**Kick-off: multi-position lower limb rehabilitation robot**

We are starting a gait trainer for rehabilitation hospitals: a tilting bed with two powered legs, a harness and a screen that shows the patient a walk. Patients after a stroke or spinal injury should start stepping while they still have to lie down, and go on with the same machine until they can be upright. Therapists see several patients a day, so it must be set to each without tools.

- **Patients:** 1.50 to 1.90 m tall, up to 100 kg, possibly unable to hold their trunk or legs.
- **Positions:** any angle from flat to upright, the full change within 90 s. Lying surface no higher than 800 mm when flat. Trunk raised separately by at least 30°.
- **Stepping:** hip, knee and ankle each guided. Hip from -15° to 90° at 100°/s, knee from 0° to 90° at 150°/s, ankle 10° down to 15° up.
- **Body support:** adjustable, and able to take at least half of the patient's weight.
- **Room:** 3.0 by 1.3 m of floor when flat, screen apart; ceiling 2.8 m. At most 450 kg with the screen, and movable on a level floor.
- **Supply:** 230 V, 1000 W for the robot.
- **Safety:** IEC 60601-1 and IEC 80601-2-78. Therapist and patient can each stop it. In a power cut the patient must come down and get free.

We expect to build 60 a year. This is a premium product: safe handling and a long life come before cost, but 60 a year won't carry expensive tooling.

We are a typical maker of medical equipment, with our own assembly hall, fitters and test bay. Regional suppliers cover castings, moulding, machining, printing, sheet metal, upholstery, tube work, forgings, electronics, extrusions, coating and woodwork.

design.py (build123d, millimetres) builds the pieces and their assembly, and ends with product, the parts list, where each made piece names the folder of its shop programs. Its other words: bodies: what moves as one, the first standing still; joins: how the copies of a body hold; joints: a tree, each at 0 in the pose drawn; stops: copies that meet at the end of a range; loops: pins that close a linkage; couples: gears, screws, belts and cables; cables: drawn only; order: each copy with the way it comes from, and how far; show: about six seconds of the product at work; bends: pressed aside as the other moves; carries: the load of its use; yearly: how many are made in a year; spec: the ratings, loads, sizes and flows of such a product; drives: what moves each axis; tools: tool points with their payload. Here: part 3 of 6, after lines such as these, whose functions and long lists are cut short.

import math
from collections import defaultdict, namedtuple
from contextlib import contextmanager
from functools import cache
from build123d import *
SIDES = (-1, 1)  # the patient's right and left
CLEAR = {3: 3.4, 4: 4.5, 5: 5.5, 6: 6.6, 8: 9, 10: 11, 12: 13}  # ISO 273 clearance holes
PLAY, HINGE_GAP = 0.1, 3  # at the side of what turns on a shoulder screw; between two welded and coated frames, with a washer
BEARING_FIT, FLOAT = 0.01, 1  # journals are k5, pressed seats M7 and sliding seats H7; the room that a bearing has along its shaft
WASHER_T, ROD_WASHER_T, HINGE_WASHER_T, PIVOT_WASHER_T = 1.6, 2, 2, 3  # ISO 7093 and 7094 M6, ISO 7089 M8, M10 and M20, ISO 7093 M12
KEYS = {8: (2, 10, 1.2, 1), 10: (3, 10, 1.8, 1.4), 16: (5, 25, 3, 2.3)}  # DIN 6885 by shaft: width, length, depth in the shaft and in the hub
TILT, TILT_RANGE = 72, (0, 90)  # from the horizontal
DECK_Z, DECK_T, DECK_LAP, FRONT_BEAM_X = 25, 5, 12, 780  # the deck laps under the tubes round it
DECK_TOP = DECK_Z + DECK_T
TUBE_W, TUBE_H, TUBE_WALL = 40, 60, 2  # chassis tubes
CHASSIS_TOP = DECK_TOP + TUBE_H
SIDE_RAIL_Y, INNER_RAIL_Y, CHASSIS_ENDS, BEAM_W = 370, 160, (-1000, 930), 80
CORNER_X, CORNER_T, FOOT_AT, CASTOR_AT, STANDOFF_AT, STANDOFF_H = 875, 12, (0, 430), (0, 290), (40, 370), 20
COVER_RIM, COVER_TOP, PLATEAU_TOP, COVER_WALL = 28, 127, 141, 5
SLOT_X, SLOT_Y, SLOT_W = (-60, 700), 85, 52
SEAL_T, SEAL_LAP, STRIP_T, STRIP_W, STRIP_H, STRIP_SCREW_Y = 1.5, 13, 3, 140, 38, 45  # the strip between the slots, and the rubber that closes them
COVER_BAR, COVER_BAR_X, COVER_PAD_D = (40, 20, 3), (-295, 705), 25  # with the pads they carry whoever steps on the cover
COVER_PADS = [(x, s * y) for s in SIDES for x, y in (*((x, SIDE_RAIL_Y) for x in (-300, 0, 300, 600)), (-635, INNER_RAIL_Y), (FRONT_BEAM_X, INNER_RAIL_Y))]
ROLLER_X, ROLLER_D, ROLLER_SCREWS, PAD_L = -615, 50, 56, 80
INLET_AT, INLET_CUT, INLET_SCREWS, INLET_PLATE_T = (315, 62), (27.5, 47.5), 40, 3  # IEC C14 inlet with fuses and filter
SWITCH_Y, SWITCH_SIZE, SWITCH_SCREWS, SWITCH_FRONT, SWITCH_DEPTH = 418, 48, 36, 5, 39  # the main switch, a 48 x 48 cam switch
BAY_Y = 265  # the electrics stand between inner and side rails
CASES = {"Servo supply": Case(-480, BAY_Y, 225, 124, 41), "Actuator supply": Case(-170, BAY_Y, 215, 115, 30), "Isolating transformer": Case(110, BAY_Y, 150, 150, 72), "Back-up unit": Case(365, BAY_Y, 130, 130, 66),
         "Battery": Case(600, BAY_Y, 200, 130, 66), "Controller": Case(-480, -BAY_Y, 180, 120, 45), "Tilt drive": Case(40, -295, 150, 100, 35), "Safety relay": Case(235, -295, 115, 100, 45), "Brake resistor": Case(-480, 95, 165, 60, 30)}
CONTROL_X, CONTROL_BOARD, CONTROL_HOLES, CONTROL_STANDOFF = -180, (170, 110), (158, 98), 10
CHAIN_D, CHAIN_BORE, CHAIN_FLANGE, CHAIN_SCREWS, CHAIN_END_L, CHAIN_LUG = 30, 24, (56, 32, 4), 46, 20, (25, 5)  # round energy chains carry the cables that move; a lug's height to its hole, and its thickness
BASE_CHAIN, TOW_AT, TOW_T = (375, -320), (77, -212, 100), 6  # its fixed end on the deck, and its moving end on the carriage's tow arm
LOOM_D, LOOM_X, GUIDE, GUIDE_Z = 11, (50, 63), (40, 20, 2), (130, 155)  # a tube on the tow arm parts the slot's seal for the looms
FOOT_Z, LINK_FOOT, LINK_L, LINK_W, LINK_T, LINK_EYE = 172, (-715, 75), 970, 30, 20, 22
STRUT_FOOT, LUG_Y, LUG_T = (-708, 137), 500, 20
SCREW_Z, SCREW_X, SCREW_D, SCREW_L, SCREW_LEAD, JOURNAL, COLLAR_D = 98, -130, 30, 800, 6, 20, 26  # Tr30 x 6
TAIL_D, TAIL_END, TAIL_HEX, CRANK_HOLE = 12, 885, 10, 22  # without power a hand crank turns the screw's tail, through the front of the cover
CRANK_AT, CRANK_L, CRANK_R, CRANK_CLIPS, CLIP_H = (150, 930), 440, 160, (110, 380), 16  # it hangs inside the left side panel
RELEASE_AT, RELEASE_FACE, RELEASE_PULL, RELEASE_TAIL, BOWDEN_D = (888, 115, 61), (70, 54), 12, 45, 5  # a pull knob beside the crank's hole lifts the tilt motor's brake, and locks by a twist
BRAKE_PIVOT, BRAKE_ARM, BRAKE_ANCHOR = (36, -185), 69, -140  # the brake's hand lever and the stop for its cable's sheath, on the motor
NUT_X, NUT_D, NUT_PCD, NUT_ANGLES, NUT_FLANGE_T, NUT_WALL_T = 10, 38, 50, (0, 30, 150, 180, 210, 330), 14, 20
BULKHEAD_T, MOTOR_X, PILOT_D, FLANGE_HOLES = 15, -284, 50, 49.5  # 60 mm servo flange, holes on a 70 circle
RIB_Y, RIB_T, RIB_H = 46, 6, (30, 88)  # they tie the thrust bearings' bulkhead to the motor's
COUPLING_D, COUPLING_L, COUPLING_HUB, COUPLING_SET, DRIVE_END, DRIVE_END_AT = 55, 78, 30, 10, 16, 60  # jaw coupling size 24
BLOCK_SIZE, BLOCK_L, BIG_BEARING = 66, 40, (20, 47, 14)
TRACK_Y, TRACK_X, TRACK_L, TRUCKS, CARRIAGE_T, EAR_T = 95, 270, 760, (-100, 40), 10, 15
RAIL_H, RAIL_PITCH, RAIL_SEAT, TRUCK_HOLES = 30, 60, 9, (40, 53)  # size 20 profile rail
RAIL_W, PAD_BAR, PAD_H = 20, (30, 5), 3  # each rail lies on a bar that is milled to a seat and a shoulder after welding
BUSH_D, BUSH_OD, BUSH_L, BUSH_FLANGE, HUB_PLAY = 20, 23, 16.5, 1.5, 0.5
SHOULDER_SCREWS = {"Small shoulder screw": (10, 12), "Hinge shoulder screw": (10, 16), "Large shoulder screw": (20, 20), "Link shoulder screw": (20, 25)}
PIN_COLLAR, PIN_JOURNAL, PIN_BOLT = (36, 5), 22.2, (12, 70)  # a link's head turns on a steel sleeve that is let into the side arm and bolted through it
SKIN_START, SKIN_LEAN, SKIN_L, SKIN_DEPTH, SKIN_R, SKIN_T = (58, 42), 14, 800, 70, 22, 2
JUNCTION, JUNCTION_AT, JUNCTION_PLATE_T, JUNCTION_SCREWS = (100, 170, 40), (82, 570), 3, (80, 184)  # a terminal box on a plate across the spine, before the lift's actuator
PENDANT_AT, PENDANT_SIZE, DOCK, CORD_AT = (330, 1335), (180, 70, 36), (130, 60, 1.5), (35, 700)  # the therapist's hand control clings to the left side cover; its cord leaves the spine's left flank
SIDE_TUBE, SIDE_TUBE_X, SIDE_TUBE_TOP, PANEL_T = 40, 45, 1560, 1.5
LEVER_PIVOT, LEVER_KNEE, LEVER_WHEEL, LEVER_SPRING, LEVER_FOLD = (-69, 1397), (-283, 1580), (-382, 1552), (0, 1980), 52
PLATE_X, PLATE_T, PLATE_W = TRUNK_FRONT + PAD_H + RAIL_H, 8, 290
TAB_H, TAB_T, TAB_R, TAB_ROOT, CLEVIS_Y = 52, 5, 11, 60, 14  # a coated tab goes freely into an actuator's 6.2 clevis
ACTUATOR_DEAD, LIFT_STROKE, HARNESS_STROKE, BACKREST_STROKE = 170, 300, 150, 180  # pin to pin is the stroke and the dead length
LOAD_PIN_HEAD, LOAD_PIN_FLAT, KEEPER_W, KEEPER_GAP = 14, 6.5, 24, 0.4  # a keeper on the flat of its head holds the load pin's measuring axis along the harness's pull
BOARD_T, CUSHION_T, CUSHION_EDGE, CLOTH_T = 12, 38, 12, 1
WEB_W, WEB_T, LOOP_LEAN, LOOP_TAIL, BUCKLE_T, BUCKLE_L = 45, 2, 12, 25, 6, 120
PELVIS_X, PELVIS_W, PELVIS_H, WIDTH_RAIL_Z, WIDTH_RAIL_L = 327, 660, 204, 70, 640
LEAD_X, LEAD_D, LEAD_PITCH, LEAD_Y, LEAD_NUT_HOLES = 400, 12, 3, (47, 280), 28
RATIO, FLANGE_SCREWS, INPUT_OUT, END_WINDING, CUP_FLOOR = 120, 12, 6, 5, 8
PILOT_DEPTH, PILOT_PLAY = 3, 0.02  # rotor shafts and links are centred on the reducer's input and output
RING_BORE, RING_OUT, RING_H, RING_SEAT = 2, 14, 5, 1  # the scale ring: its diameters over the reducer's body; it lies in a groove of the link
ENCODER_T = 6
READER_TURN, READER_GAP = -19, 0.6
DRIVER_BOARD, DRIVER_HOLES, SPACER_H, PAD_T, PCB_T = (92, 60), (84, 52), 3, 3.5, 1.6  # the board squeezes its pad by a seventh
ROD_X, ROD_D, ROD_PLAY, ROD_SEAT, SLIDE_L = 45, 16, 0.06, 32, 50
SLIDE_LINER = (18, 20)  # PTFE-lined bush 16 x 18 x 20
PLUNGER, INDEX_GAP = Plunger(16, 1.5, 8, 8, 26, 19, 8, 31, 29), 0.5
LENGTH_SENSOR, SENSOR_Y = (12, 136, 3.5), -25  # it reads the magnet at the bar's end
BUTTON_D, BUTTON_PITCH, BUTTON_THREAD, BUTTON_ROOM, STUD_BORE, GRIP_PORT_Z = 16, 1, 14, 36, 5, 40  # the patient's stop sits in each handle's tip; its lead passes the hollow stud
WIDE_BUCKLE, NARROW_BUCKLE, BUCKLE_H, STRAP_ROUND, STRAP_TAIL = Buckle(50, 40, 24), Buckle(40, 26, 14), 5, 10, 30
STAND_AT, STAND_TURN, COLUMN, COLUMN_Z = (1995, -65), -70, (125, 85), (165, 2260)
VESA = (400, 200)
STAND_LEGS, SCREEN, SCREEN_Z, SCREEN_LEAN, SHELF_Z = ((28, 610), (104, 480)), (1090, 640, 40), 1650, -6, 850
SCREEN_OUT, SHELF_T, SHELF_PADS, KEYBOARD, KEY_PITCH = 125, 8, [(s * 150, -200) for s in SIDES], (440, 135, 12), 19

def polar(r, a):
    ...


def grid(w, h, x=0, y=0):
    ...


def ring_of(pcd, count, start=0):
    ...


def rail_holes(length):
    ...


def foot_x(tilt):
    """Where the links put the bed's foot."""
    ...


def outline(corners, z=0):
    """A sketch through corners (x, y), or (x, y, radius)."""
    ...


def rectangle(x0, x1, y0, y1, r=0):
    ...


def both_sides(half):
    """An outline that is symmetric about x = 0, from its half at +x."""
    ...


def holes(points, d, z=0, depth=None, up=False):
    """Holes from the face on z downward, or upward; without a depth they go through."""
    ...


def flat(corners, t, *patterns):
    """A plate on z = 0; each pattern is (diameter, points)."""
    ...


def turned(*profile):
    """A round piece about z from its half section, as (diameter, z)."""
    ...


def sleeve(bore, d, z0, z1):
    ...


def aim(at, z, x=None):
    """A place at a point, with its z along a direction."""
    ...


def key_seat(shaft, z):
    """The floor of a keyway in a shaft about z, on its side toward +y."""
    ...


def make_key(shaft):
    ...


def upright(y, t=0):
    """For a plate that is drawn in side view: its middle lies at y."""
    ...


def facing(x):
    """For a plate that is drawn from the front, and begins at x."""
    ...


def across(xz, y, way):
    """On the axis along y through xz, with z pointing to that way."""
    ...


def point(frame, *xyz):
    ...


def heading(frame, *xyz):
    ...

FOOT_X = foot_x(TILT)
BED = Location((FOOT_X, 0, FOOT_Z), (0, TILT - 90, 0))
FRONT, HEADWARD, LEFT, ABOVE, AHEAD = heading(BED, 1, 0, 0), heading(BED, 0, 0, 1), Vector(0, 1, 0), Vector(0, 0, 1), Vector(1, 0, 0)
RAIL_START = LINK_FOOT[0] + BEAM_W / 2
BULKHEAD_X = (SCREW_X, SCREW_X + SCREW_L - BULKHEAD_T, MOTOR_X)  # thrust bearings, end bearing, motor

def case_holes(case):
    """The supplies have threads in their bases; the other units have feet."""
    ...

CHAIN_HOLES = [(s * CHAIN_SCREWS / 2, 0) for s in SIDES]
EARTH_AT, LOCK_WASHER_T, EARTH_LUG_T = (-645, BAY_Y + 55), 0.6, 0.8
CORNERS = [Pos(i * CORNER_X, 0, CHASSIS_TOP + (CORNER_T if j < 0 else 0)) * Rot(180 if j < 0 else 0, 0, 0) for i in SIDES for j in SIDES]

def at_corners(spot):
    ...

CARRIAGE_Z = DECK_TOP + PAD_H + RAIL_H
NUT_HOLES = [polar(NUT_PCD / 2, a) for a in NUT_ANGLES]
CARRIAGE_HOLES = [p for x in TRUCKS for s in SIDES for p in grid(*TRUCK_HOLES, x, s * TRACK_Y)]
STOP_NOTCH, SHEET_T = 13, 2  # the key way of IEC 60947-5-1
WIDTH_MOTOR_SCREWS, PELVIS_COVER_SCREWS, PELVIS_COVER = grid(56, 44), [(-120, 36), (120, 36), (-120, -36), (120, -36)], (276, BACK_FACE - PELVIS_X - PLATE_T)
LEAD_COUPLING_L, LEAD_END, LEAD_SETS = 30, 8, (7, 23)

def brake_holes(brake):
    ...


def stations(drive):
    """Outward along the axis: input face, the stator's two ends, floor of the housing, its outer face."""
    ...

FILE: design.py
def circuit_board(size, fixing):
    return flat(rectangle(-size[0] / 2, size[0] / 2, -size[1] / 2, size[1] / 2), PCB_T, (3.2, grid(*fixing)))


def make_driver_board():
    return circuit_board(DRIVER_BOARD, DRIVER_HOLES)


def make_thermal_pad():
    return flat(rectangle(5 - DRIVER_HOLES[0] / 2, DRIVER_HOLES[0] / 2 - 5, -DRIVER_HOLES[1] / 2, DRIVER_HOLES[1] / 2, 2), PAD_T)


def make_control_board():
    return circuit_board(CONTROL_BOARD, CONTROL_HOLES)


# ================================================================ bought parts
def hexagon(af, z0, z1):
    with BuildPart() as bar:
        with BuildSketch(Plane.XY.offset(z0)):
            RegularPolygon(af / 2, 6, major_radius=False)
        extrude(amount=z1 - z0)
    return bar.part


def fused(*solids, less=()):
    with BuildPart() as piece:
        for solid in solids:
            add(solid)
        for solid in less:
            add(solid, mode=Mode.SUBTRACT)
    return piece.part


def block(x0, x1, y0, y1, z0, z1, r=0):
    with BuildPart() as piece:
        extrude(outline(rectangle(x0, x1, y0, y1, r), z0), z1 - z0)
    return piece.part


def make_cap_screw(d, length):  # ISO 4762
    head, key = {3: (5.5, 2.5), 4: (7, 3), 5: (8.5, 4), 6: (10, 5), 8: (13, 6), 10: (16, 8), 12: (18, 10)}[d]
    return fused(turned((0, -length), (d - 0.8, -length), (d, 0.4 - length), (d, 0), (head, 0), (head, 0.9 * d), (head - 0.2 * d, d), (0, d)), less=[hexagon(key, 0.45 * d, d)])


def make_button_screw(d, length):  # ISO 7380
    head, key, k = {3: (5.7, 2, 1.65), 4: (7.6, 2.5, 2.2), 5: (9.5, 3, 2.75), 6: (10.5, 4, 3.3), 8: (14, 5, 4.4)}[d]
    return fused(turned((0, -length), (d - 0.8, -length), (d, 0.4 - length), (d, 0), (head, 0), (head, 0.15 * k), (0.9 * head, 0.4 * k), (1.2 * key, k), (0, k)), less=[hexagon(key, 0.4 * k, k)])


def make_countersunk_screw(d, length):  # ISO 10642
    head = 2.24 * d
    return fused(turned((0, -length), (d - 0.8, -length), (d, 0.4 - length), (d, (d - head) / 2), (head, 0), (0, 0)), less=[hexagon(0.625 * d, -0.4 * d, 0)])


def make_set_screw(d, length):  # ISO 4026
    return fused(turned((0, -length), (d - 1.2, -length), (d, 0.6 - length), (d, 0), (0, 0)), less=[hexagon(d / 2, -0.45 * d, 0)])


def make_plunger_body():
    """The hexagon's underside lies on z = 0."""
    return fused(sleeve(0, PLUNGER.d, -PLUNGER.thread, 0), hexagon(PLUNGER.af, 0, PLUNGER.hexagon), less=[sleeve(0, PLUNGER.pin + 0.06, -40, 40)])


def make_plunger_pin():
    pin, tip, low, knob, high = PLUNGER.pin - 0.03, -PLUNGER.thread - PLUNGER.travel, PLUNGER.hexagon + 0.3, PLUNGER.knob, PLUNGER.knob_h
    return turned((0, tip), (pin - 1.2, tip), (pin, tip + 0.6), (pin, low), (0.6 * knob, low), (0.6 * knob, low + 0.4 * high), (knob, low + 0.6 * high), (knob, low + 0.8 * high), (0.6 * knob, low + high), (0, low + high))


def make_slide_liner():
    outer, length = SLIDE_LINER
    return turned((ROD_D, -length), (outer - 0.6, -length), (outer + 0.04, 0.6 - length), (outer + 0.04, 0), (ROD_D, 0))


def make_length_sensor():
    w, length, t = LENGTH_SENSOR
    return block(-w / 2, w / 2, -length, 0, 0, t)


def make_buckle(buckle):
    """Lies on its strap, which runs along x; its cam is left out"""
    x, y = buckle.length / 2, buckle.web / 2
    return fused(block(-x, x, -y - 5, y + 5, 0, BUCKLE_H, 4), less=[block(-buckle.window / 2, buckle.window / 2, -y - 0.5, y + 0.5, 0, BUCKLE_H)])


def make_thin_nut(d):  # ISO 4035 M12 and M16
    return fused(hexagon(1.5 * d, 0, d / 2), less=[sleeve(0, d, -1, d)])


def make_stop_nut():  # ISO 7040 M12
    return fused(hexagon(18, 0, 10.8), turned((0, 10.8), (16.9, 10.8), (14.4, 14.4), (0, 14.4)), less=[sleeve(0, PIN_BOLT[0], -1, 15)])


def make_relief_bush(relief):
    """Its head seats on z = 0, and its barb snaps behind the wall."""
    cord, hole, flats, wall, head, head_t, tail = relief
    with BuildPart() as bush:
        add(turned((cord, -tail), (hole - 1.8, -tail), (hole + 1, -wall - 0.1), (hole - 0.2, -wall - 0.1), (hole - 0.2, 0), (cord, 0)))
        Box(20, flats - 0.2, 30, mode=Mode.INTERSECT)
        add(turned((cord, 0), (head, 0), (head, head_t - 0.8), (head - 1.6, head_t), (cord, head_t)))
        Box(20, flats + 2.4, 30, mode=Mode.INTERSECT)
    return bush.part


def make_slot_seal():
    """A slit strip along y = 0, as the carriage's ear and the loom guide part it."""
    start, end = SLOT_X[0] - SEAL_LAP, COVER_BAR_X[1]
    lip = [(SLOT_X[0] - 5, 0.2), (FOOT_X - 110, 0.2), (FOOT_X - 55, GUIDE[1] / 2 + 0.5), (FOOT_X + 90, GUIDE[1] / 2 + 0.5), (FOOT_X + 150, 0.2), (SLOT_X[1] - 5, 0.2)]
    with BuildPart() as seal:
        extrude(outline(rectangle(start, end, -SLOT_W / 2, SLOT_W / 2 + SEAL_LAP)), SEAL_T)
        extrude(outline([*lip, *((x, -y) for x, y in lip[::-1])]), SEAL_T, mode=Mode.SUBTRACT)
    return seal.part


def make_tapping_screw(length):
    return fused(turned((0, -length), (0.8, -length), (4.2, 3.4 - length), (4.2, 0), (8, 0), (8, 2), (5.2, 3.4), (0, 3.4)), less=[block(-2, 2, -0.4, 0.4, 1.6, 4), block(-0.4, 0.4, -2, 2, 1.6, 4)])


SHOULDER = {10: (8, 13, 16, 7, 5), 20: (16, 22, 30, 14, 10)}  # ISO 7379: thread, its length, head, its height, key


def make_shoulder_screw(d, length):
    m, b, head, k, key = SHOULDER[d]
    top = length + 0.2
    return fused(turned((0, -b), (m - 1, -b), (m, 0.5 - b), (m, 0), (d - 0.04, 0), (d - 0.04, top), (head, top), (head, top + k - 0.8), (head - 1.6, top + k), (0, top + k)), less=[hexagon(key, top + 0.4 * k, top + k)])


def make_actuator_pin(head=4):
    return turned((0, head), (16, head), (18, head - 1), (18, 0), (9.95, 0), (9.95, -28.3), (8, -28.3), (8, -29.4), (9.95, -29.4), (9.95, -32), (8.5, -33), (0, -33))


def make_load_pin():
    return fused(make_actuator_pin(LOAD_PIN_HEAD), less=[block(LOAD_PIN_FLAT, 10, -10, 10, 0, LOAD_PIN_HEAD)])

def make_chain_end():
    """Its flange lies on z = 0, and its collar lines the hole that the cables pass."""
    w, h, t = CHAIN_FLANGE
    return fused(block(-w / 2, w / 2, -h / 2, h / 2, 0, t, 6), sleeve(0, CHAIN_D + 4, 0, CHAIN_END_L), sleeve(0, CHAIN_BORE + 1.8, -TOW_T, 0), less=[holes([(0, 0)], CHAIN_BORE), holes(CHAIN_HOLES, CLEAR[4])])


def make_hand_crank():
    """Along z from its socket; the universal joint is drawn straight"""
    arm = aim((0, 0, CRANK_L), AHEAD) * sleeve(0, TAIL_D, -TAIL_D / 2 - 1, CRANK_R)
    return fused(turned((0, 0), (17, 0), (17, 62), (TAIL_D - 0.2, 66), (TAIL_D - 0.2, CRANK_L), (0, CRANK_L)), arm, Pos(CRANK_R, 0, CRANK_L) * sleeve(0, 22, -10, 80), less=[hexagon(TAIL_HEX + 0.2, 0, 12)])


def make_crank_clip():
    """Stands on z = 0 and holds a rod along x."""
    ring = aim((0, 0, CLIP_H), AHEAD) * sleeve(0, TAIL_D + 3.2, -8, 8)
    return fused(block(-15, 15, -15, 15, 0, 2, 3), block(-8, 8, -3, 3, 0, CLIP_H), ring, less=[aim((0, 0, CLIP_H), AHEAD) * sleeve(0, TAIL_D - 0.2, -9, 9), block(-9, 9, 0.6 - TAIL_D / 2, TAIL_D / 2 - 0.6, CLIP_H, 2 * CLIP_H)])


def make_e_clip():  # DIN 6799
    return fused(sleeve(8, 16, 0, 1), less=[block(0, 10, -3.3, 3.3, -1, 2)])


def make_washer(bore, d, t):
    return sleeve(bore, d, 0, t)


def make_earth_lug():
    """Its barrel is bent up."""
    return fused(sleeve(0, 10, 0, EARTH_LUG_T), block(-11, 0, -2.5, 2.5, 0, EARTH_LUG_T), Pos(-10, 0, 0) * sleeve(0, 5, 0, 10), less=[sleeve(0, 5.3, -1, 2)])


def make_stud(d, length, bore=0):
    return sleeve(bore, d, -length, 0)


def make_pin(d, length):
    return turned((0, 0), (d - 0.6, 0), (d, 0.3), (d, length - 0.3), (d - 0.6, length), (0, length))


def make_standoff(d, af, high, stud):
    return fused(hexagon(af, 0, high), sleeve(0, d, -stud, 0), less=[sleeve(0, d, high - min(high - 2, 2.2 * d), high)])


def make_bush():
    end, oversize = BUSH_FLANGE - BUSH_L, BUSH_OD + 0.04
    return turned((BUSH_D, end), (BUSH_OD - 0.4, end), (oversize, end + 0.6), (oversize, 0), (30, 0), (30, BUSH_FLANGE), (BUSH_D, BUSH_FLANGE))


def make_inner_ring(bore, outside, width):
    return sleeve(bore, bore + 0.32 * (outside - bore), 0, width)


def make_outer_ring(bore, outside, width):
    return sleeve(bore + 0.32 * (outside - bore) + 0.1, outside, 0, width)


def rail_bar(length, play):
    w, n, h = 10 + play, 7.3 + play, 17.5 + play
    with BuildPart() as bar:
        extrude(Plane.YZ * outline(both_sides([(w, -play), (w, 8), (n, 10), (n, 12), (w, 14), (w, h)])), length / 2, both=True)
    return bar.part


def make_rail(length):
    with BuildPart() as rail:
        add(rail_bar(length, 0))
        with Locations(*[(x, 0, 17.5) for x in rail_holes(length)]):
            CounterBoreHole(3, 4.75, 17.5 - RAIL_SEAT)
    return rail.part


def make_truck():
    return fused(block(-25.25, 25.25, -31.5, 31.5, RAIL_H - 10, RAIL_H), block(-38.75, 38.75, -21, 21, 4.6, RAIL_H - 1), less=[rail_bar(80, 0.1), holes(grid(*TRUCK_HOLES), 6)])


SCREW_KEY = key_seat(DRIVE_END, -DRIVE_END_AT - COUPLING_HUB / 2)


def make_tilt_screw():
    end, journal, nut, tail = -DRIVE_END_AT - COUPLING_HUB, JOURNAL + BEARING_FIT, FLOAT - BLOCK_L, TAIL_END - SCREW_X
    return fused(turned((0, end), (DRIVE_END - 0.02, end), (DRIVE_END - 0.02, -DRIVE_END_AT), (JOURNAL, -DRIVE_END_AT), (JOURNAL, nut), (journal, nut), (journal, -FLOAT), (COLLAR_D, -FLOAT), (COLLAR_D, 4), (SCREW_D, 6),
                        (SCREW_D, SCREW_L - 6), (COLLAR_D, SCREW_L - 4), (COLLAR_D, SCREW_L), (journal, SCREW_L), (journal, SCREW_L + 16), (TAIL_D, SCREW_L + 16), (TAIL_D, tail - 14), (0, tail - 14)),
                 hexagon(TAIL_HEX, tail - 14, tail), less=[SCREW_KEY * make_key(DRIVE_END)])


def hub_keyway(bore, z0, z1):
    width, _, _, depth = KEYS[bore]
    return block(-width / 2 - 0.01, width / 2 + 0.01, 0, bore / 2 + depth, z0, z1)


COUPLING_SETS = [aim((0, 0, z), (0, 1, 0)) for z in (COUPLING_SET, COUPLING_L - COUPLING_SET)]


def make_jaw_coupling():
    """Two keyed hubs, and the jaws with their spider between them."""
    spider = sleeve(COUPLING_D - 3, COUPLING_D + 1, COUPLING_HUB, COUPLING_L - COUPLING_HUB)
    return fused(sleeve(DRIVE_END, COUPLING_D, 0, COUPLING_L), less=[spider, hub_keyway(DRIVE_END, 0, COUPLING_L), *(place * sleeve(0, 5, 0, COUPLING_D) for place in COUPLING_SETS)])


def make_tilt_nut():
    """The safety nut before its flange runs free, and takes the load when the thread has worn through."""
    bore, gap = SCREW_D + 0.2, NUT_FLANGE_T + 1.5
    with BuildPart() as nut:
        add(turned((bore, -46), (NUT_D - 0.04, -46), (NUT_D - 0.04, 0), (62, 0), (62, NUT_FLANGE_T), (NUT_D - 3, NUT_FLANGE_T), (NUT_D - 3, gap), (NUT_D, gap), (NUT_D, gap + 30), (bore, gap + 30)))
        Box(70, 44, 120, mode=Mode.INTERSECT)
        add(holes(NUT_HOLES, CLEAR[6], NUT_FLANGE_T, NUT_FLANGE_T), mode=Mode.SUBTRACT)
    return nut.part


def make_lock_nut():
    return fused(turned((JOURNAL, 0), (28, 0), (38, 4), (38, 18), (JOURNAL, 18)), less=[Rot(0, 0, a) * block(17, 21, -2.5, 2.5, 0, 19) for a in range(0, 360, 90)])


def make_tilt_motor():
    """At its side toward +x stand the fork of the brake's lever and the stop for the cable's sheath."""
    x, z = BRAKE_PIVOT
    fork = [block(28, x + 7, *sorted((s * 8.1, s * 12)), z - 7, z + 7) for s in SIDES]
    return fused(block(-30, 30, -30, 30, -83, 0, 4), sleeve(0, 56, -89, -83), block(-30, 30, -30, 30, -203, -89, 8), sleeve(0, 52, -229, -203), sleeve(0, PILOT_D - 0.4, 0, 3),
                 *fork, across(BRAKE_PIVOT, 0, 1) * sleeve(0, 5, -12, 12), block(28, x + BRAKE_ARM + 8, -8, 8, BRAKE_ANCHOR, BRAKE_ANCHOR + 5),
                 less=[holes(grid(FLANGE_HOLES, FLANGE_HOLES), 6, 0, 14), sleeve(0, DRIVE_END + 0.1, -30, 3), holes([(x + BRAKE_ARM, 0)], BOWDEN_D + 0.5)])


def make_brake_lever():
    x, z = BRAKE_PIVOT
    return fused(across(BRAKE_PIVOT, 0, 1) * sleeve(0, 11, -8, 8), block(x, x + BRAKE_ARM + 6, -8, 8, z - 2, z + 2), less=[across(BRAKE_PIVOT, 0, 1) * sleeve(0, 5.1, -9, 9)])


def make_release_sleeve():
    """Its hexagon seats on z = 0."""
    return fused(hexagon(18, 0, 4), sleeve(0, 12, -16, 0), sleeve(0, 10, -RELEASE_TAIL, -16), less=[holes([(0, 0)], 6.1)])


def make_release_knob():
    return turned((0, 8 - RELEASE_TAIL), (6, 8 - RELEASE_TAIL), (6, 4.1), (12, 4.1), (12, 14), (30, 18), (30, 24), (24, 27), (0, 27))


def make_tilt_motor_shaft():
    return fused(sleeve(0, DRIVE_END - 0.02, -29.9, 38), key_seat(DRIVE_END, 23) * make_key(DRIVE_END))


def make_gas_tube(spring):
    """Its eye is the origin, the pin along z, the tube along x."""
    return fused(sleeve(0, 20, -6, 6), block(0, 26, -7, 7, -6, 6), Rot(0, 90, 0) * turned((0, 24), (spring.tube - 4, 24), (spring.tube, 26), (spring.tube, 24 + spring.body), (0, 24 + spring.body)),
                 less=[sleeve(0, 10.1, -7, 7), Rot(0, 90, 0) * turned((0, 30), (spring.tube - 4, 30), (spring.tube - 4, spring.body + 4), (spring.rod + 0.1, spring.body + 4), (spring.rod + 0.1, spring.body + 30), (0, spring.body + 30))])


def make_gas_rod(spring):
    """Its eye is the origin; the piston meets the tube's guide at full length."""
    piston = spring.body + 4 - spring.length
    return fused(sleeve(0, 20, -6, 6), block(-26, 0, -7, 7, -6, 6), Rot(0, 90, 0) * turned((0, piston - 10), (spring.tube - 4.1, piston - 10), (spring.tube - 4.1, piston), (spring.rod, piston), (spring.rod, -24), (0, -24)), less=[sleeve(0, 10.1, -7, 7)])


def make_actuator_housing(stroke, dead=ACTUATOR_DEAD):
    """The rear pin is the origin, along y; the rod points to +z and the motor lies at -x."""
    top = stroke + dead - 22
    return fused(block(-72, 26, -26, 26, 18, 63, 25), block(-14, 14, -14, 14, 0, 19), Rot(90, 0, 0) * sleeve(0, 28, -14, 14), turned((0, 63), (38, 63), (38, top - 14), (41, top - 14), (41, top), (0, top)), Pos(-46, 0, 0) * turned((0, 63), (42, 63), (42, 152), (36, 155), (0, 155)),
                 less=[Rot(90, 0, 0) * sleeve(0, 10.2, -20, 20), block(-20, 20, -3.1, 3.1, -20, 14), turned((0, 63), (30.2, 63), (30.2, 73 + stroke), (25.2, 73 + stroke), (25.2, top), (0, top))])


def make_actuator_rod(stroke, dead=ACTUATOR_DEAD):
    """The front pin is the origin; the nut at its inner end meets the housing at both ends of the stroke."""
    low = 63 - stroke - dead
    return fused(turned((0, low), (30, low), (30, low + 10), (25, low + 10), (25, -18), (0, -18)), block(-12, 12, -14, 14, -18, 0), Rot(90, 0, 0) * sleeve(0, 24, -14, 14), less=[Rot(90, 0, 0) * sleeve(0, 10.2, -20, 20), block(-20, 20, -3.1, 3.1, -14, 20)])


def make_width_motor():
    """Stands on z = 0; its shaft lies along x."""
    high = LEAD_X - PELVIS_X - PLATE_T
    return fused(block(-35, 35, -29, 29, 0, 4, 4), block(-17, 17, -29, 29, 4, high + 20, 4), aim((0, 29, high - 26), (0, 1, 0)) * sleeve(0, 32, 0, 57), less=[holes(WIDTH_MOTOR_SCREWS, CLEAR[5]), aim((0, 0, high), (1, 0, 0)) * turned((0, -20), (8.1, -20), (8.1, -6), (30, -6), (30, 6), (8.1, 6), (8.1, 20), (0, 20))])


def make_width_shaft():
    return fused(sleeve(0, LEAD_END - 0.02, -32, 32), sleeve(0, 29, -5.9, 5.9))


def make_lead_screw():
    return fused(sleeve(0, LEAD_END - 0.02, LEAD_Y[0] - 14.5, LEAD_Y[0] + 1), sleeve(0, LEAD_D, LEAD_Y[0] + 1, LEAD_Y[1]))


def make_lead_nut():
    return fused(turned((LEAD_D + 0.1, -18), (18, -18), (18, 0), (36, 0), (36, 5), (LEAD_D + 0.1, 5)), less=[holes([(s * LEAD_NUT_HOLES / 2, 0) for s in SIDES], CLEAR[4])])


def make_reducer_housing(drive):
    top = drive.out_z - 1
    return fused(turned((drive.shaft + 0.9, -drive.depth), (drive.body - 1.6, -drive.depth), (drive.body, 0.8 - drive.depth), (drive.body, 0), (drive.flange, 0), (drive.flange, drive.flange_t), (drive.body, drive.flange_t), (drive.body, top),
                        (drive.out_d + 0.9, top), (drive.out_d + 0.9, 2), (drive.shaft + 0.9, 2)), less=[holes(ring_of(drive.pcd, FLANGE_SCREWS, 15), drive.screw + 0.5)])


def make_reducer_output(drive):
    pilot, top = drive.pilot - PILOT_PLAY, drive.out_z + PILOT_DEPTH - 0.5
    return fused(turned((drive.shaft + 0.9, 2.3), (drive.out_d, 2.3), (drive.out_d, drive.out_z), (pilot, drive.out_z), (pilot, top - 0.5), (pilot - 1, top), (drive.shaft + 0.9, top)), less=[holes(ring_of(drive.out_pcd, drive.out_n), drive.out_screw, drive.out_z, 1.5 * drive.out_screw)])


def make_reducer_input(drive):
    face = stations(drive)[0]
    return fused(turned((drive.bore, face), (drive.in_d - PILOT_PLAY, face), (drive.in_d - PILOT_PLAY, -drive.depth - 0.4), (drive.shaft, -drive.depth - 0.4), (drive.shaft, drive.out_z + 1), (drive.bore, drive.out_z + 1)), less=[holes(ring_of(drive.in_pcd, 6), drive.in_screw, face, drive.in_screw + 1.5, up=True)])


def make_stator(drive):
    _, top, low, _, _ = stations(drive)
    rim, inner = drive.motor - 4.4, drive.gap + 2.6
    return turned((drive.gap, top), (inner, top), (inner, top + END_WINDING), (rim, top + END_WINDING), (rim, top), (drive.motor - 0.04, top), (drive.motor - 0.04, low), (rim, low), (rim, low - END_WINDING), (inner, low - END_WINDING), (inner, low), (drive.gap, low))


def make_rotor(drive):
    _, top, low, _, _ = stations(drive)
    return sleeve(drive.rotor, drive.gap - 1.2, low - 2, top + 2)


def make_brake_body(drive):
    """The flange's back lies on z = 0."""
    brake = drive.brake
    coil = brake.flange + brake.disc + 0.2
    return fused(sleeve(brake.hub + 1, brake.d, 0, brake.flange), sleeve(brake.hub + 1, brake.d, coil, brake.length), holes(brake_holes(brake), 1.5 * brake.screw + 1, coil + 1, brake.disc + 2), less=[holes(brake_holes(brake), brake.screw + 0.3)])


def make_brake_disc(drive):
    brake = drive.brake
    low, rim, top = brake.flange + 0.1, brake.pcd - 1.5 * brake.screw - 3, brake.flange + brake.hub_l
    return fused(turned((brake.bore, low), (rim, low), (rim, low + brake.disc), (brake.hub, low + brake.disc), (brake.hub, top), (brake.bore, top)), less=[hub_keyway(brake.bore, 0, top)])


def make_motor_encoder(drive):
    return fused(sleeve(0, drive.brake.d, 0, ENCODER_T), less=[holes(brake_holes(drive.brake), drive.brake.screw + 0.3)])


def make_output_ring(drive):
    return sleeve(drive.body + RING_BORE, drive.body + RING_OUT, drive.out_z + RING_SEAT - RING_H, drive.out_z + RING_SEAT)


def make_output_reader(drive):
    """Along x from the joint's axis; its nose reaches over the reducer's flange."""
    foot, top = drive.flange / 2 + 1.5, drive.out_z - 0.6
    return fused(block(foot, foot + 15, -7, 7, 0, 8), block(foot, foot + 1.5, -7, 7, 8, top), block((drive.body + RING_OUT) / 2 + READER_GAP, foot + 1.5, -7, 7, top - 5, top), less=[holes([(drive.flange / 2 + r, 0) for r in (6, 13)], CLEAR[3])])


def make_case(name):
    case = CASES[name]
    x, y = case.length / 2, case.width / 2
    if case.length > 210:
        return fused(block(-x, x - 17, -y, y, 0, case.height), block(x - 17, x, -y, y, 0, 18), less=[holes(case_holes(case), 4, 0, 6, up=True), holes([(-40, 0)], 60, case.height, 2)])
    return fused(block(-x, x, -y, y, 0, case.height, x - 1 if "transformer" in name else 4), block(-x - 16, x + 16, -20, 20, 0, 2), less=[holes(case_holes(case), CLEAR[5])])


def make_mains_inlet():
    w, h = INLET_CUT
    return fused(block(-25, 25, -7, 7, 0, 3, 6), block(-15.5, 15.5, -25.75, 25.75, 0, 3, 2), block(0.2 - w / 2, w / 2 - 0.2, 0.2 - h / 2, h / 2 - 0.2, -24, 0, 2), block(-9, 9, 8, 20, 3, 6),
                 less=[block(-12, 12, -21.5, -5.5, -15, 4, 2), holes([(s * INLET_SCREWS / 2, 0) for s in SIDES], CLEAR[3])])


SWITCH_HOLES = grid(SWITCH_SCREWS, SWITCH_SCREWS)


def make_switch_plate():
    """The panel's face lies on z = 0."""
    half = SWITCH_SIZE / 2
    return fused(block(-half, half, -half, half, 0, SWITCH_FRONT, 3), less=[holes([(0, 0)], 6), holes(SWITCH_HOLES, CLEAR[4]), holes(SWITCH_HOLES, 8.2, SWITCH_FRONT, SWITCH_FRONT / 2)])


def make_switch_body():
    return fused(block(-21.5, 21.5, -21.5, 21.5, -INLET_PLATE_T - SWITCH_DEPTH, -INLET_PLATE_T, 4), less=[holes([(0, 0)], 6, -INLET_PLATE_T, 8), holes(SWITCH_HOLES, 4, -INLET_PLATE_T, 12)])


def make_switch_knob():
    low = SWITCH_FRONT + 0.1
    return fused(sleeve(0, 5.9, -INLET_PLATE_T - 7.9, low), sleeve(0, 29, low, low + 3), block(-4, 4, -17, 17, low + 3, low + 20, 3.5))


def make_levelling_foot():
    return fused(turned((0, 0), (60, 0), (60, 5), (26, 20), (16, 22), (16, 116), (0, 116)), hexagon(24, 24, 33), less=[hexagon(8, 108, 116)])


def make_castor(high, d, stem=10):
    """Hangs from z = 0 by its stem; fork and wheel are drawn as one"""
    axle = d / 2 - high
    return fused(sleeve(0, 36, -12, 0), sleeve(0, stem, 0, 12), upright(0, 30) * flat([(-18, -11), (18, -11), (28, axle - 6, 5), (10, axle - 6, 5)], 30), across((18, axle), 0, 1) * turned((0, -11), (d - 6, -11), (d, -8), (d, 8), (d - 6, 11), (0, 11)))


def make_hole_plug(d):
    return turned((0, -COVER_WALL - 5), (d - 0.4, -COVER_WALL - 5), (d + 1, -COVER_WALL - 1.2), (d - 0.2, -COVER_WALL - 0.4), (d - 0.2, 0), (1.2 * d, 0), (1.2 * d - 2, 3), (d - 6, 4), (d - 8, 1), (0, 1))


ROLLER_AXLE = FOOT_Z + SIDE_TUBE_X - COVER_TOP - ROLLER_D / 2


def make_roller_bracket():
    cheeks = [upright(s * 13, 3) * flat([(-20, 2), (20, 2), (10, ROLLER_AXLE + 10, 8), (-10, ROLLER_AXLE + 10, 8)], 3) for s in SIDES]
    return fused(block(-38, 38, -20, 20, 0, 3, 5), *cheeks, across((0, ROLLER_AXLE), 0, 1) * sleeve(0, 8, -17, 17), less=[holes([(s * ROLLER_SCREWS / 2, 0) for s in SIDES], CLEAR[6])])


def make_roller():
    return turned((8.1, -11), (ROLLER_D - 6, -11), (ROLLER_D, -8), (ROLLER_D, 8), (ROLLER_D - 6, 11), (8.1, 11))


def make_stop_button():
    return fused(turned((0, -20), (22, -20), (22, 0), (29.5, 0), (29.5, 11), (20, 11), (20, 20), (40, 20), (40, 32), (32, 39), (0, 39)), block(-1.5, 1.5, 0, STOP_NOTCH - 0.2, -SKIN_T, 0))


def make_stop_key():
    return fused(sleeve(0, 15, 39, 41), block(-1, 1, -4, 4, 41, 50), block(-1, 1, -11, 11, 50, 72))


def make_stop_contacts():
    return fused(sleeve(0, 29, -SKIN_T - 6, -SKIN_T), block(-15, 15, -19, 19, -47, -SKIN_T - 6), less=[sleeve(0, 22, -21, 0)])


def make_junction_box():
    (w, h, depth), feet = JUNCTION, JUNCTION_SCREWS[1] / 2 + 6
    return fused(block(-w / 2, w / 2, -h / 2, h / 2, 0, depth, 4), block(4 - w / 2, w / 2 - 4, -feet, feet, 0, 2, 3), less=[holes(grid(*JUNCTION_SCREWS), CLEAR[4])])


def make_pendant():
    """Lies on its back, with its cord toward +x; its switches are drawn fixed"""
    (length, w, t), keys = PENDANT_SIZE, [(0, 0), (25, 0), (55, 0)]
    return fused(block(-length / 2, length / 2, -w / 2, w / 2, 0, t, 14), holes(keys, 16, t, 2, up=True), block(-10, 60, w / 2, w / 2 + 5, 10, t - 8), aim((length / 2, 0, t / 2), AHEAD) * sleeve(0, 14, 0, 20))


def make_pendant_stop():
    return turned((0, 0), (20, 0), (20, 10), (30, 10), (30, 18), (24, 22), (0, 22))


def make_patient_button():
    """Its head seats on z = 0; it is drawn fixed"""
    return turned((0, -32), (14, -32), (14, -BUTTON_THREAD), (BUTTON_D, -BUTTON_THREAD), (BUTTON_D, 0), (18, 0), (18, 2), (13, 2), (13, 5), (11, 6), (0, 6))


def make_gland():
    return fused(turned((12.4, -10), (20, -10), (20, 0), (22, 0), (22, 24), (16, 30), (12.4, 30)), hexagon(24, 0, 5), hexagon(24, 12, 22), less=[sleeve(0, 12.4, -11, 31)])


def make_gland_nut():
    return fused(hexagon(24, -SKIN_T - 5, -SKIN_T), less=[sleeve(0, 20, -10, 0)])


def make_swivel_buckle():
    """Hangs from z = 0: the upper plate takes the loop, the lower one is the shoulder strap's buckle, drawn shut, with a catch at each side."""
    t = BUCKLE_T / 2
    return fused(block(-t, t, -26, 26, -40, 0, 2), sleeve(0, 14, -BUCKLE_L + 44, -38), sleeve(0, 22, -64, -48), block(-24, 24, -t, t, -BUCKLE_L, 46 - BUCKLE_L, 2),
                 block(-28, 28, 1 - t, t - 1, 18 - BUCKLE_L, 34 - BUCKLE_L, 1))


def make_pillow():
    """Lies on x = 0; z along the bed. A piped seam runs along each side."""
    rows = [(0, 14, 165), (30, 62, 178), (110, 125, 176), (225, 150, 172), (340, 132, 176), (420, 72, 178), (450, 16, 165)]
    with BuildPart() as pillow:
        for seam in (False, True):
            for z, thick, half in rows:
                with BuildSketch(Plane.XY.offset(z)):
                    with Locations((71 + (z - 225) * 0.14, 0)):
                        Rectangle(4, 2 * half + 8) if seam else Ellipse(thick / 2, half)
            loft()
        split(bisect_by=Plane.YZ, keep=Keep.TOP)
    return pillow.part


def make_pillow_flap():
    return flat(rectangle(-110, 110, 40, 420, 10), CLOTH_T)


def make_stand_base():
    """The stand faces -y."""
    with BuildPart() as base:
        with BuildSketch(Plane.XY.offset(COLUMN_Z[0] - 55)):
            Ellipse(120, 100)
        with BuildSketch(Plane.XY.offset(COLUMN_Z[0])):
            Ellipse(COLUMN[0] / 2 + 16, COLUMN[1] / 2 + 16)
        loft()
        for angle, reach in STAND_LEGS:
            for s in SIDES:
                turn = Rot(0, 0, s * angle - 90)
                for share, half, z, thick in ((0.08, 52, 134, 21), (0.35, 40, 138, 19), (0.7, 32, 126, 15), (1.06, 26, 108, 10)):
                    with BuildSketch(Plane(turn * facing(share * reach))):
                        with Locations((0, z)):
                            Ellipse(half, thick)
                loft()
        add(holes(STAND_FEET, 36, STAND_CASTOR_H, 14, up=True))
        add(holes(STAND_FEET, 10, STAND_CASTOR_H, 12, up=True), mode=Mode.SUBTRACT)
    return base.part


STAND_CASTOR_H, STAND_FEET = 98, [polar(reach, s * angle - 90) for angle, reach in STAND_LEGS for s in SIDES]


def make_stand_column():
    with BuildPart() as column:
        with BuildSketch(Plane.XY.offset(COLUMN_Z[0])):
            Ellipse(COLUMN[0] / 2, COLUMN[1] / 2)
            Ellipse(COLUMN[0] / 2 - 3, COLUMN[1] / 2 - 3, mode=Mode.SUBTRACT)
        extrude(amount=COLUMN_Z[1] - COLUMN_Z[0])
        add(block(-150, 150, -130, 110, COLUMN_Z[1], COLUMN_Z[1] + 4, 15))  # camera shelf
        add(block(-25, 25, -200, 2 - COLUMN[1] / 2, SHELF_Z - 18, SHELF_Z - 4))  # arm of the glass shelf
        add(block(SHELF_PADS[0][0], SHELF_PADS[1][0], -210, -190, SHELF_Z - 18, SHELF_Z - 4))
        add(holes(SHELF_PADS, 36, SHELF_Z, 18))
        add(block(-40, 40, 14 - SCREEN_OUT, 2 - COLUMN[1] / 2, SCREEN_Z - 100, SCREEN_Z + 100))
        add(SCREEN_PLACE * fused(block(-220, 220, -120, 120, -18, 0), less=[holes(grid(*VESA), CLEAR[6])]))  # VESA 400 x 200
    return column.part


SCREEN_PLACE = Location((0, -SCREEN_OUT, SCREEN_Z), (90 + SCREEN_LEAN, 0, 0))


def make_screen():
    w, h, t = SCREEN
    return fused(block(-w / 2, w / 2, -h / 2, h / 2, t / 2, t, 6), block(-w / 3, w / 3, -h / 2.6, h / 3, 0, t / 2, 30), less=[block(14 - w / 2, w / 2 - 14, 20 - h / 2, h / 2 - 14, t - 4, t), holes(grid(*VESA), 6, 0, 10, up=True)])


def make_screen_panel():
    w, h, t = SCREEN
    return block(15.5 - w / 2, w / 2 - 15.5, 21.5 - h / 2, h / 2 - 15.5, t - 4, t - 2)


def make_glass_shelf():
    return flat([(-290, -370, 30), (290, -370, 30), (290, -50, 30), (-290, -50, 30)], SHELF_T)


def make_keyboard():
    w, h, t = KEYBOARD
    with BuildPart() as keyboard:
        extrude(outline(rectangle(-w / 2, w / 2, -h / 2, h / 2, 8)), t)
        with BuildSketch(Plane.XY.offset(t)):
            with GridLocations(KEY_PITCH, KEY_PITCH, 22, 6):
                Rectangle(KEY_PITCH - 4, KEY_PITCH - 4)
        extrude(amount=4)
    return keyboard.part


# ================================================================ putting it together
PLACES, BODIES, SCREWS = defaultdict(list), defaultdict(list), {}
JOINS, JOINTS, LOOPS, COUPLES, DRIVES, STOPS, BENDS, TOOLS, STEPS = [], [], [], [], [], [], [], [], [[]]
HAND = {-1: "right", 1: "left"}


def xyz(v):
    return [round(c, 4) + 0 for c in v]


def fit(name, body, place, **joins):
    """Enters a copy of a piece and gives its name; joins are like weld=[copies]."""
    PLACES[name].append(place)
    copy = f"{name}-{len(PLACES[name])}"
    BODIES[body].append(copy)
    JOINS.extend([copy, other, how] for how, others in joins.items() for other in others)
    return copy


def put(copies, way=None, travel=30, **more):
    STEPS[-1].append({"put": copies, **({"from": xyz(way.normalized()), "travel": travel} if way is not None else {}), **more})


def mount(name, body, place, way=None, travel=30, **joins):
    """Fits one copy, which comes from that way; the first of a group just lies there."""
    put([copy := fit(name, body, place, **joins)], way, travel)
    return copy


def axis_of(place):
    return heading(place, 0, 0, 1)


def push(name, body, place, travel=30, **joins):
    """Fits one copy that comes along its own z."""
    return mount(name, body, place, axis_of(place), travel, **joins)


def screws(kind, d, length, body, frame, points=((0, 0),), sunk=0, gap=None):
    """Their heads bear on the frame's xy plane. gap: the way out of a gap that they are brought into first."""
    name = f"{kind} screw M{d}x{length}" if kind != "Tapping" else f"Tapping screw {d}x{length}"
    SCREWS[name] = {"Cap": "ISO4762 M", "Button": "ISO7380 M", "Countersunk": "ISO10642 M", "Set": "ISO4026 M", "Tapping": "TAPPING "}[kind] + f"{d}x{length}"
    copies = [fit(name, body, frame * Pos(x, y, 0)) for x, y in points]
    if gap is None:
        put(copies, axis_of(frame), length + sunk + 2)
    else:
        put(copies, path=[xyz(axis_of(frame) * (length + 40)), xyz(gap * 350)])
    return copies


@contextmanager
def group(name, way=None, travel=30, **more):
    """What is built aside, and then comes from that way."""
    STEPS.append([])
    yield
    steps = STEPS.pop()
    STEPS[-1].append({"group": name, "steps": steps})
    put(["@" + name], way, travel, **more)


def joint(kind, name, on, at, axis, span=None, moves=None, **more):
    JOINTS.append({"name": name, "type": kind, "on": on, "moves": moves or name, "at": xyz(at), "axis": xyz(axis), **({"range": [round(v, 3) for v in span]} if span else {}), **more})


def loop(first, second, at):
    LOOPS.append({"between": [first, second], "at": xyz(at), "axis": xyz(LEFT)})


def stop(name, at, first, second):
    STOPS.append({"joint": name, "at": round(at, 3), "between": [first, second]})


def lifted(frame, z):
    return frame * Pos(0, 0, z)


def under(frame, z):
    """The frame at z, looking the other way: x is mirrored."""
    return frame * Pos(0, 0, z) * Rot(0, 180, 0)


def outside(s, y):
    """For what is drawn from outside on side s."""
    return aim((0, s * y, 0), (0, s, 0), (-s, 0, 0))


def on_bed(xz, y=0):
    return point(BED, xz[0], y, xz[1])


def between(start, end):
    """From start toward end, with z along the pins."""
    return aim(start, -LEFT, (end - start).normalized())


def rail(name, length, body, place):
    copy = push(name, body, place)
    screws("Cap", 5, 20, body, lifted(place, RAIL_SEAT), [(x, 0) for x in rail_holes(length)])
    return copy


def chain_end(body, place):
    push("Chain end", body, place)
    screws("Cap", 4, 12, body, lifted(place, CHAIN_FLANGE[2]), CHAIN_HOLES)


def bearing(name, outer_body, inner_body, place, way, **joins):
    rings = [fit(f"{name} outer ring", outer_body, place, **joins), fit(f"{name} inner ring", inner_body, place)]
    put(rings, way, 20)
    return rings[1]


def pivot_screw(name, body, place, washer="Pivot washer", t=PIVOT_WASHER_T):
    shoulder = SHOULDER_SCREWS[name][1]
    push(washer, body, lifted(place, shoulder + 0.2 - t), 10)
    push(name, body, place, shoulder + 26)


def hinge_screw(body, place, way):
    """The washer is slid into the gap from that way."""
    mount("Hinge washer", body, lifted(place, (HINGE_GAP - HINGE_WASHER_T) / 2), way, 40)
    push("Hinge shoulder screw", body, place, 32)


def clevis_pin(body, xz, name="Actuator pin"):
    place = BED * across(xz, CLEVIS_Y, 1)
    push(name, body, place, 35)
    mount("Pin clip", body, lifted(place, -29.35), heading(place, -1, 0, 0), 16)


def tabs(body, xz, root, spread, plate):
    """An actuator's tab: its root lies toward x = root, and spreads toward z = spread."""
    return mount("Actuator tab", body, BED * aim((xz[0], 0, xz[1]), (0, -root * spread, 0), (root, 0, 0)) * Pos(0, 0, -TAB_T / 2), FRONT * -root, weld=[plate])


ACTUATOR_FORCE = {"Long actuator": 4000, "Backrest actuator": 4000, "Short actuator": 1500}  # at the current limits of the control board


def actuator(kind, name, on, eyes, way, travel, span=None):
    """Hangs on a pin at the first of its two eyes, and drives the joint of that name from the second."""
    rear, front = (on_bed(xz) for xz in eyes)
    along, housing, rod = (front - rear).normalized(), f"{name} actuator", f"{name} rod"
    put(pair := [fit(f"{kind} housing", housing, aim(rear, along, along.cross(LEFT))), fit(f"{kind} rod", rod, aim(front, along, along.cross(LEFT)))], way, travel)
    clevis_pin(on, eyes[0], "Load pin" if name == "harness" else "Actuator pin")  # the load pin weighs what the harness carries
    joint("hinge", housing, on, rear, LEFT)
    joint("slide", rod, housing, front, along, span)
    loop(rod, name, front)
    DRIVES.append({"joint": rod if span else name, "by": pair, "rated": ACTUATOR_FORCE[kind], "peak": ACTUATOR_FORCE[kind], "speed": 5, "brake": True})
    return pair


def gas_spring(name, s, on, foot, to, head, way):
    """The tube hangs on a shoulder screw at foot, the rod on one at head; both screws come from inside."""
    tube, rod = f"{HAND[s]} {name.lower()} tube", f"{HAND[s]} {name.lower()} rod"
    along = (head - foot).normalized()
    put([fit(f"{name} tube", tube, between(foot, head)), fit(f"{name} rod", rod, between(head, head + along))], way, 60)
    for body, at in ((on, foot), (to, head)):
        put([fit("Small shoulder screw", body, aim(at + LEFT * (s * (6 + PLAY)), (0, -s, 0)))], path=[xyz(LEFT * (-s * 27)), xyz(way.normalized() * 60)])
    joint("hinge", tube, on, foot, LEFT)
    joint("slide", rod, tube, head, along)
    loop(rod, to, head)


def build_chassis():
    deck = mount("Deck", "base", Pos(0, 0, DECK_Z))
    z = DECK_TOP + TUBE_H / 2
    beam = mount("Pivot beam", "base", aim((LINK_FOOT[0], -LUG_Y, z), LEFT), ABOVE, weld=[deck])
    sides = {s: mount("Side rail", "base", aim((RAIL_START, s * SIDE_RAIL_Y, z), AHEAD), ABOVE, 70, weld=[deck, beam]) for s in SIDES}
    stubs = {s: mount("Rear stub", "base", aim((CHASSIS_ENDS[0], s * SIDE_RAIL_Y, z), AHEAD), -AHEAD, weld=[beam]) for s in SIDES}
    front = mount("Front beam", "base", aim((FRONT_BEAM_X, TUBE_W / 2 - SIDE_RAIL_Y, z), LEFT), ABOVE, 70, weld=[deck, *sides.values()])
    inner = [mount("Inner rail", "base", aim((RAIL_START, s * INNER_RAIL_Y, z), AHEAD), ABOVE, 70, weld=[deck, beam, front]) for s in SIDES]
    bulkheads = [mount("Bulkhead", "base", facing(x), ABOVE, 70, weld=[deck, *inner]) for x in BULKHEAD_X]
    for s in SIDES:
        mount("Bulkhead rib", "base", upright(s * RIB_Y, RIB_T), ABOVE, 110, weld=[deck, *bulkheads[::2]])
        mount("Track pad", "base", Pos(TRACK_X, s * TRACK_Y, DECK_TOP), ABOVE, 20, weld=[deck])
    mount("Chain lug", "base", lifted(BASE_CHAIN_END, -CHAIN_LUG[1]), ABOVE, weld=[deck])
    for x, y in COVER_PADS:
        mount("Cover pad", "base", Pos(x, y, 0), ABOVE, weld=[sides[y / abs(y)] if abs(y) == SIDE_RAIL_Y else front if x > 0 else inner[y > 0]])
    for corner, tube in zip(CORNERS, [*stubs.values(), *sides.values()]):
        mount("Corner plate", "base", corner, ABOVE, weld=[tube])
    for s in SIDES:
        mount("Link lug", "base", upright(s * (LUG_Y + LUG_T / 2), LUG_T), LEFT * s, weld=[beam])
        mount("Roller pad", "base", aim((ROLLER_X, s * SIDE_RAIL_Y, (CHASSIS_TOP + COVER_TOP - COVER_WALL) / 2), AHEAD), ABOVE, weld=[sides[s]])
    mount("Inlet plate", "base", facing(CHASSIS_ENDS[0] - INLET_PLATE_T), -AHEAD, weld=[stubs[1]])
    mount("Release bracket", "base", aim((FRONT_BEAM_X + TUBE_W / 2, RELEASE_AT[1] + RELEASE_FACE[0] / 2, RELEASE_AT[2] + RELEASE_FACE[1] / 2), -ABOVE), AHEAD, weld=[front])
    for foot, castor in zip(at_corners(FOOT_AT), at_corners(CASTOR_AT)):
        mount("Levelling foot", "base", Pos(*foot, 0), -ABOVE, 30)
        push("Foot nut", "base", Pos(*foot, CHASSIS_TOP + CORNER_T), 20)
        mount("Castor", "base", Pos(*castor, CHASSIS_TOP), -ABOVE, 15)
    return bulkheads

def build_electrics():
    for name, case in CASES.items():
        place = Pos(case.x, case.y, DECK_TOP)
        mount(name, "base", place, ABOVE, 70)
        if case.length > 210:
            screws("Button", 4, 10, "base", under(place, -DECK_T), case_holes(case))
        else:
            screws("Cap", 5, 12, "base", lifted(place, 2), case_holes(case))
    board = Pos(CONTROL_X, -BAY_Y, DECK_TOP)
    put([fit("Board standoff", "base", board * Pos(x, y, 0)) for x, y in grid(*CONTROL_HOLES)], ABOVE, 10)
    mount("Control board", "base", lifted(board, CONTROL_STANDOFF), ABOVE, 60)
    screws("Cap", 3, 6, "base", lifted(board, CONTROL_STANDOFF + PCB_T), grid(*CONTROL_HOLES))
    earth = Pos(*EARTH_AT, DECK_TOP)
    push("Lock washer", "base", earth)
    push("Earth lug", "base", lifted(earth, LOCK_WASHER_T))
    screws("Cap", 5, 12, "base", lifted(earth, LOCK_WASHER_T + EARTH_LUG_T))
    chain_end("base", BASE_CHAIN_END)
    inlet = aim((CHASSIS_ENDS[0] - INLET_PLATE_T, *INLET_AT), -AHEAD)
    push("Mains inlet", "base", inlet)
    screws("Cap", 3, 12, "base", lifted(inlet, 3), [(s * INLET_SCREWS / 2, 0) for s in SIDES])
    switch = inlet * Pos(SWITCH_Y - INLET_AT[0], 0, 0)
    contacts = mount("Switch body", "base", switch, AHEAD, 20)
    put([fit("Switch plate", "base", switch), knob := fit("Switch knob", "main switch", switch)], -AHEAD, 20)
    screws("Cap", 4, 12, "base", lifted(switch, SWITCH_FRONT / 2), SWITCH_HOLES)
    joint("hinge", "main switch", "base", switch.position, AHEAD, (0, 60), holds_by=[knob, contacts])


def build_tilt_drive(bulkheads):
    for s in SIDES:
        rail("Track rail", TRACK_L, "base", Pos(TRACK_X, s * TRACK_Y, DECK_TOP + PAD_H))
    gap = (SCREW_X + SCREW_L + FRONT_BEAM_X - TUBE_W / 2) / 2
    for x in TRUCKS:  # run on from the front, under the bulkhead
        put([fit("Truck", "carriage", Pos(FOOT_X + x, s * TRACK_Y, DECK_TOP + PAD_H)) for s in SIDES], path=[[round(gap - FOOT_X - x, 3), 0, 0], [0, 0, 120]])
    at, shaft = Pos(FOOT_X, 0, 0), aim((SCREW_X, 0, SCREW_Z), AHEAD)
    with group("carriage", ABOVE, 120):
        plate = mount("Carriage plate", "carriage", lifted(at, CARRIAGE_Z))
        ears = [mount("Carriage ear", "carriage", at * upright(s * SLOT_Y, EAR_T), ABOVE, weld=[plate]) for s in SIDES]
        wall = aim((FOOT_X + NUT_X, 0, SCREW_Z), AHEAD)
        mount("Nut wall", "carriage", lifted(wall, -NUT_WALL_T), ABOVE, 60, weld=[plate, *ears])
        arm = mount("Tow arm", "carriage", at * facing(TOW_AT[0]), ABOVE, weld=[plate])
        guide = at * Pos(TOW_AT[0] - GUIDE[0] / 2, -SLOT_Y, GUIDE_Z[0])
        tube = mount("Loom guide", "carriage", guide, ABOVE, weld=[arm])
        push("Guide liner", "carriage", guide, glue=[tube])
        chain_end("carriage", TOW_CHAIN_END)
        for s, ear in zip(SIDES, ears):
            push("Flanged bush", "carriage", across((FOOT_X, FOOT_Z), s * (SLOT_Y - EAR_T / 2), -s), 20, press=[ear])
        put(pair := [fit("Tilt nut", "carriage", wall), fit("Tilt screw", "tilt screw", shaft)], AHEAD, 380)
        screws("Cap", 6, 30, "carriage", lifted(wall, NUT_FLANGE_T), NUT_HOLES)
        fixed, floating = under(shaft, 0), lifted(shaft, SCREW_L)
        for place, name, way, travel in ((fixed, "fixed", -AHEAD, 95), (floating, "floating", AHEAD, 220)):
            with group(f"{name} bearing", way, travel):
                mount("Bearing block", "base", place)
                for z, end in ((FLOAT, -1), (BLOCK_L - FLOAT - BIG_BEARING[2], 1)) if name == "fixed" else ((0, -1),):
                    ring = bearing("Thrust bearing" if name == "fixed" else "End bearing", "base", "tilt screw", lifted(place, z), way * end)
                    JOINS.append([ring, pair[1], "press"])
        push("Lock nut", "tilt screw", lifted(fixed, BLOCK_L - FLOAT), 55)
        push("Screw key", "tilt screw", shaft * SCREW_KEY, 10)
        coupling = lifted(fixed, DRIVE_END_AT)
        on_keys = [coupling * lifted(place, DRIVE_END / 2 - KEYS[DRIVE_END][2] + KEYS[DRIVE_END][0] + 11.99) for place in COUPLING_SETS]
        push("Jaw coupling", "tilt screw", coupling, 35)
        screws("Set", 5, 12, "tilt screw", on_keys[0], sunk=7)
    screws("Cap", 6, 20, "carriage", lifted(at, CARRIAGE_Z + CARRIAGE_T), CARRIAGE_HOLES)
    flange, motor = grid(FLANGE_HOLES, FLANGE_HOLES), aim((MOTOR_X, 0, SCREW_Z), AHEAD)
    for place in (fixed, floating):  # each block is tightened with the carriage run up to it, so that the nut centres it
        screws("Cap", 6, 25, "base", under(place, -BULKHEAD_T), flange)
    by, lever = [fit("Tilt motor", "base", motor), fit("Tilt motor shaft", "tilt screw", motor)], fit("Brake lever", "brake lever", motor)
    put([*by, lever], -AHEAD, 45)
    for s in SIDES:  # down between coupling and rib
        put([fit("Cap screw M6x25", "base", motor * Pos(x, y, BULKHEAD_T)) for x, y in flange if x * s > 0], path=[[27, 0, 0], [0, s * 10, 0], [0, 0, 120]])
    screws("Set", 5, 12, "tilt screw", on_keys[1], sunk=7)
    span = [foot_x(tilt) - FOOT_X for tilt in TILT_RANGE[::-1]]
    joint("slide", "carriage", "base", (FOOT_X, 0, CARRIAGE_Z), AHEAD, span, after={"landing leg": LEVER_FOLD})  # the floor folds the leg during the last degrees, not before them
    joint("hinge", "tilt screw", "base", shaft.position, AHEAD)
    COUPLES.append({"follows": "tilt screw", "drive": "carriage", "ratio": -360 / SCREW_LEAD, "between": pair[::-1], "unit": True})
    DRIVES.append({"joint": "carriage", "by": by, "rated": 22000, "peak": 25000, "speed": 9.4, "brake": True})  # 52 of the gearbox's 57 N m; the screw locks itself, with a lead angle of 4 degrees
    for end, bulkhead in zip(span, bulkheads):
        stop("carriage", end, plate, bulkhead)
    release = aim(RELEASE_AT, AHEAD)
    put(control := [fit("Release knob", "release knob", release), fit("Release sleeve", "base", release)], AHEAD, RELEASE_TAIL + 5)
    push("Release nut", "base", under(release, -INLET_PLATE_T), RELEASE_TAIL + 5)
    joint("slide", "release knob", "base", RELEASE_AT, AHEAD, (0, RELEASE_PULL), holds_by=control)
    joint("hinge", "brake lever", "base", point(motor, BRAKE_PIVOT[0], 0, BRAKE_PIVOT[1]), -ABOVE)
    COUPLES.append({"follows": "brake lever", "drive": "release knob", "ratio": round(math.degrees(1 / BRAKE_ARM), 3), "cable": True})
    return ears
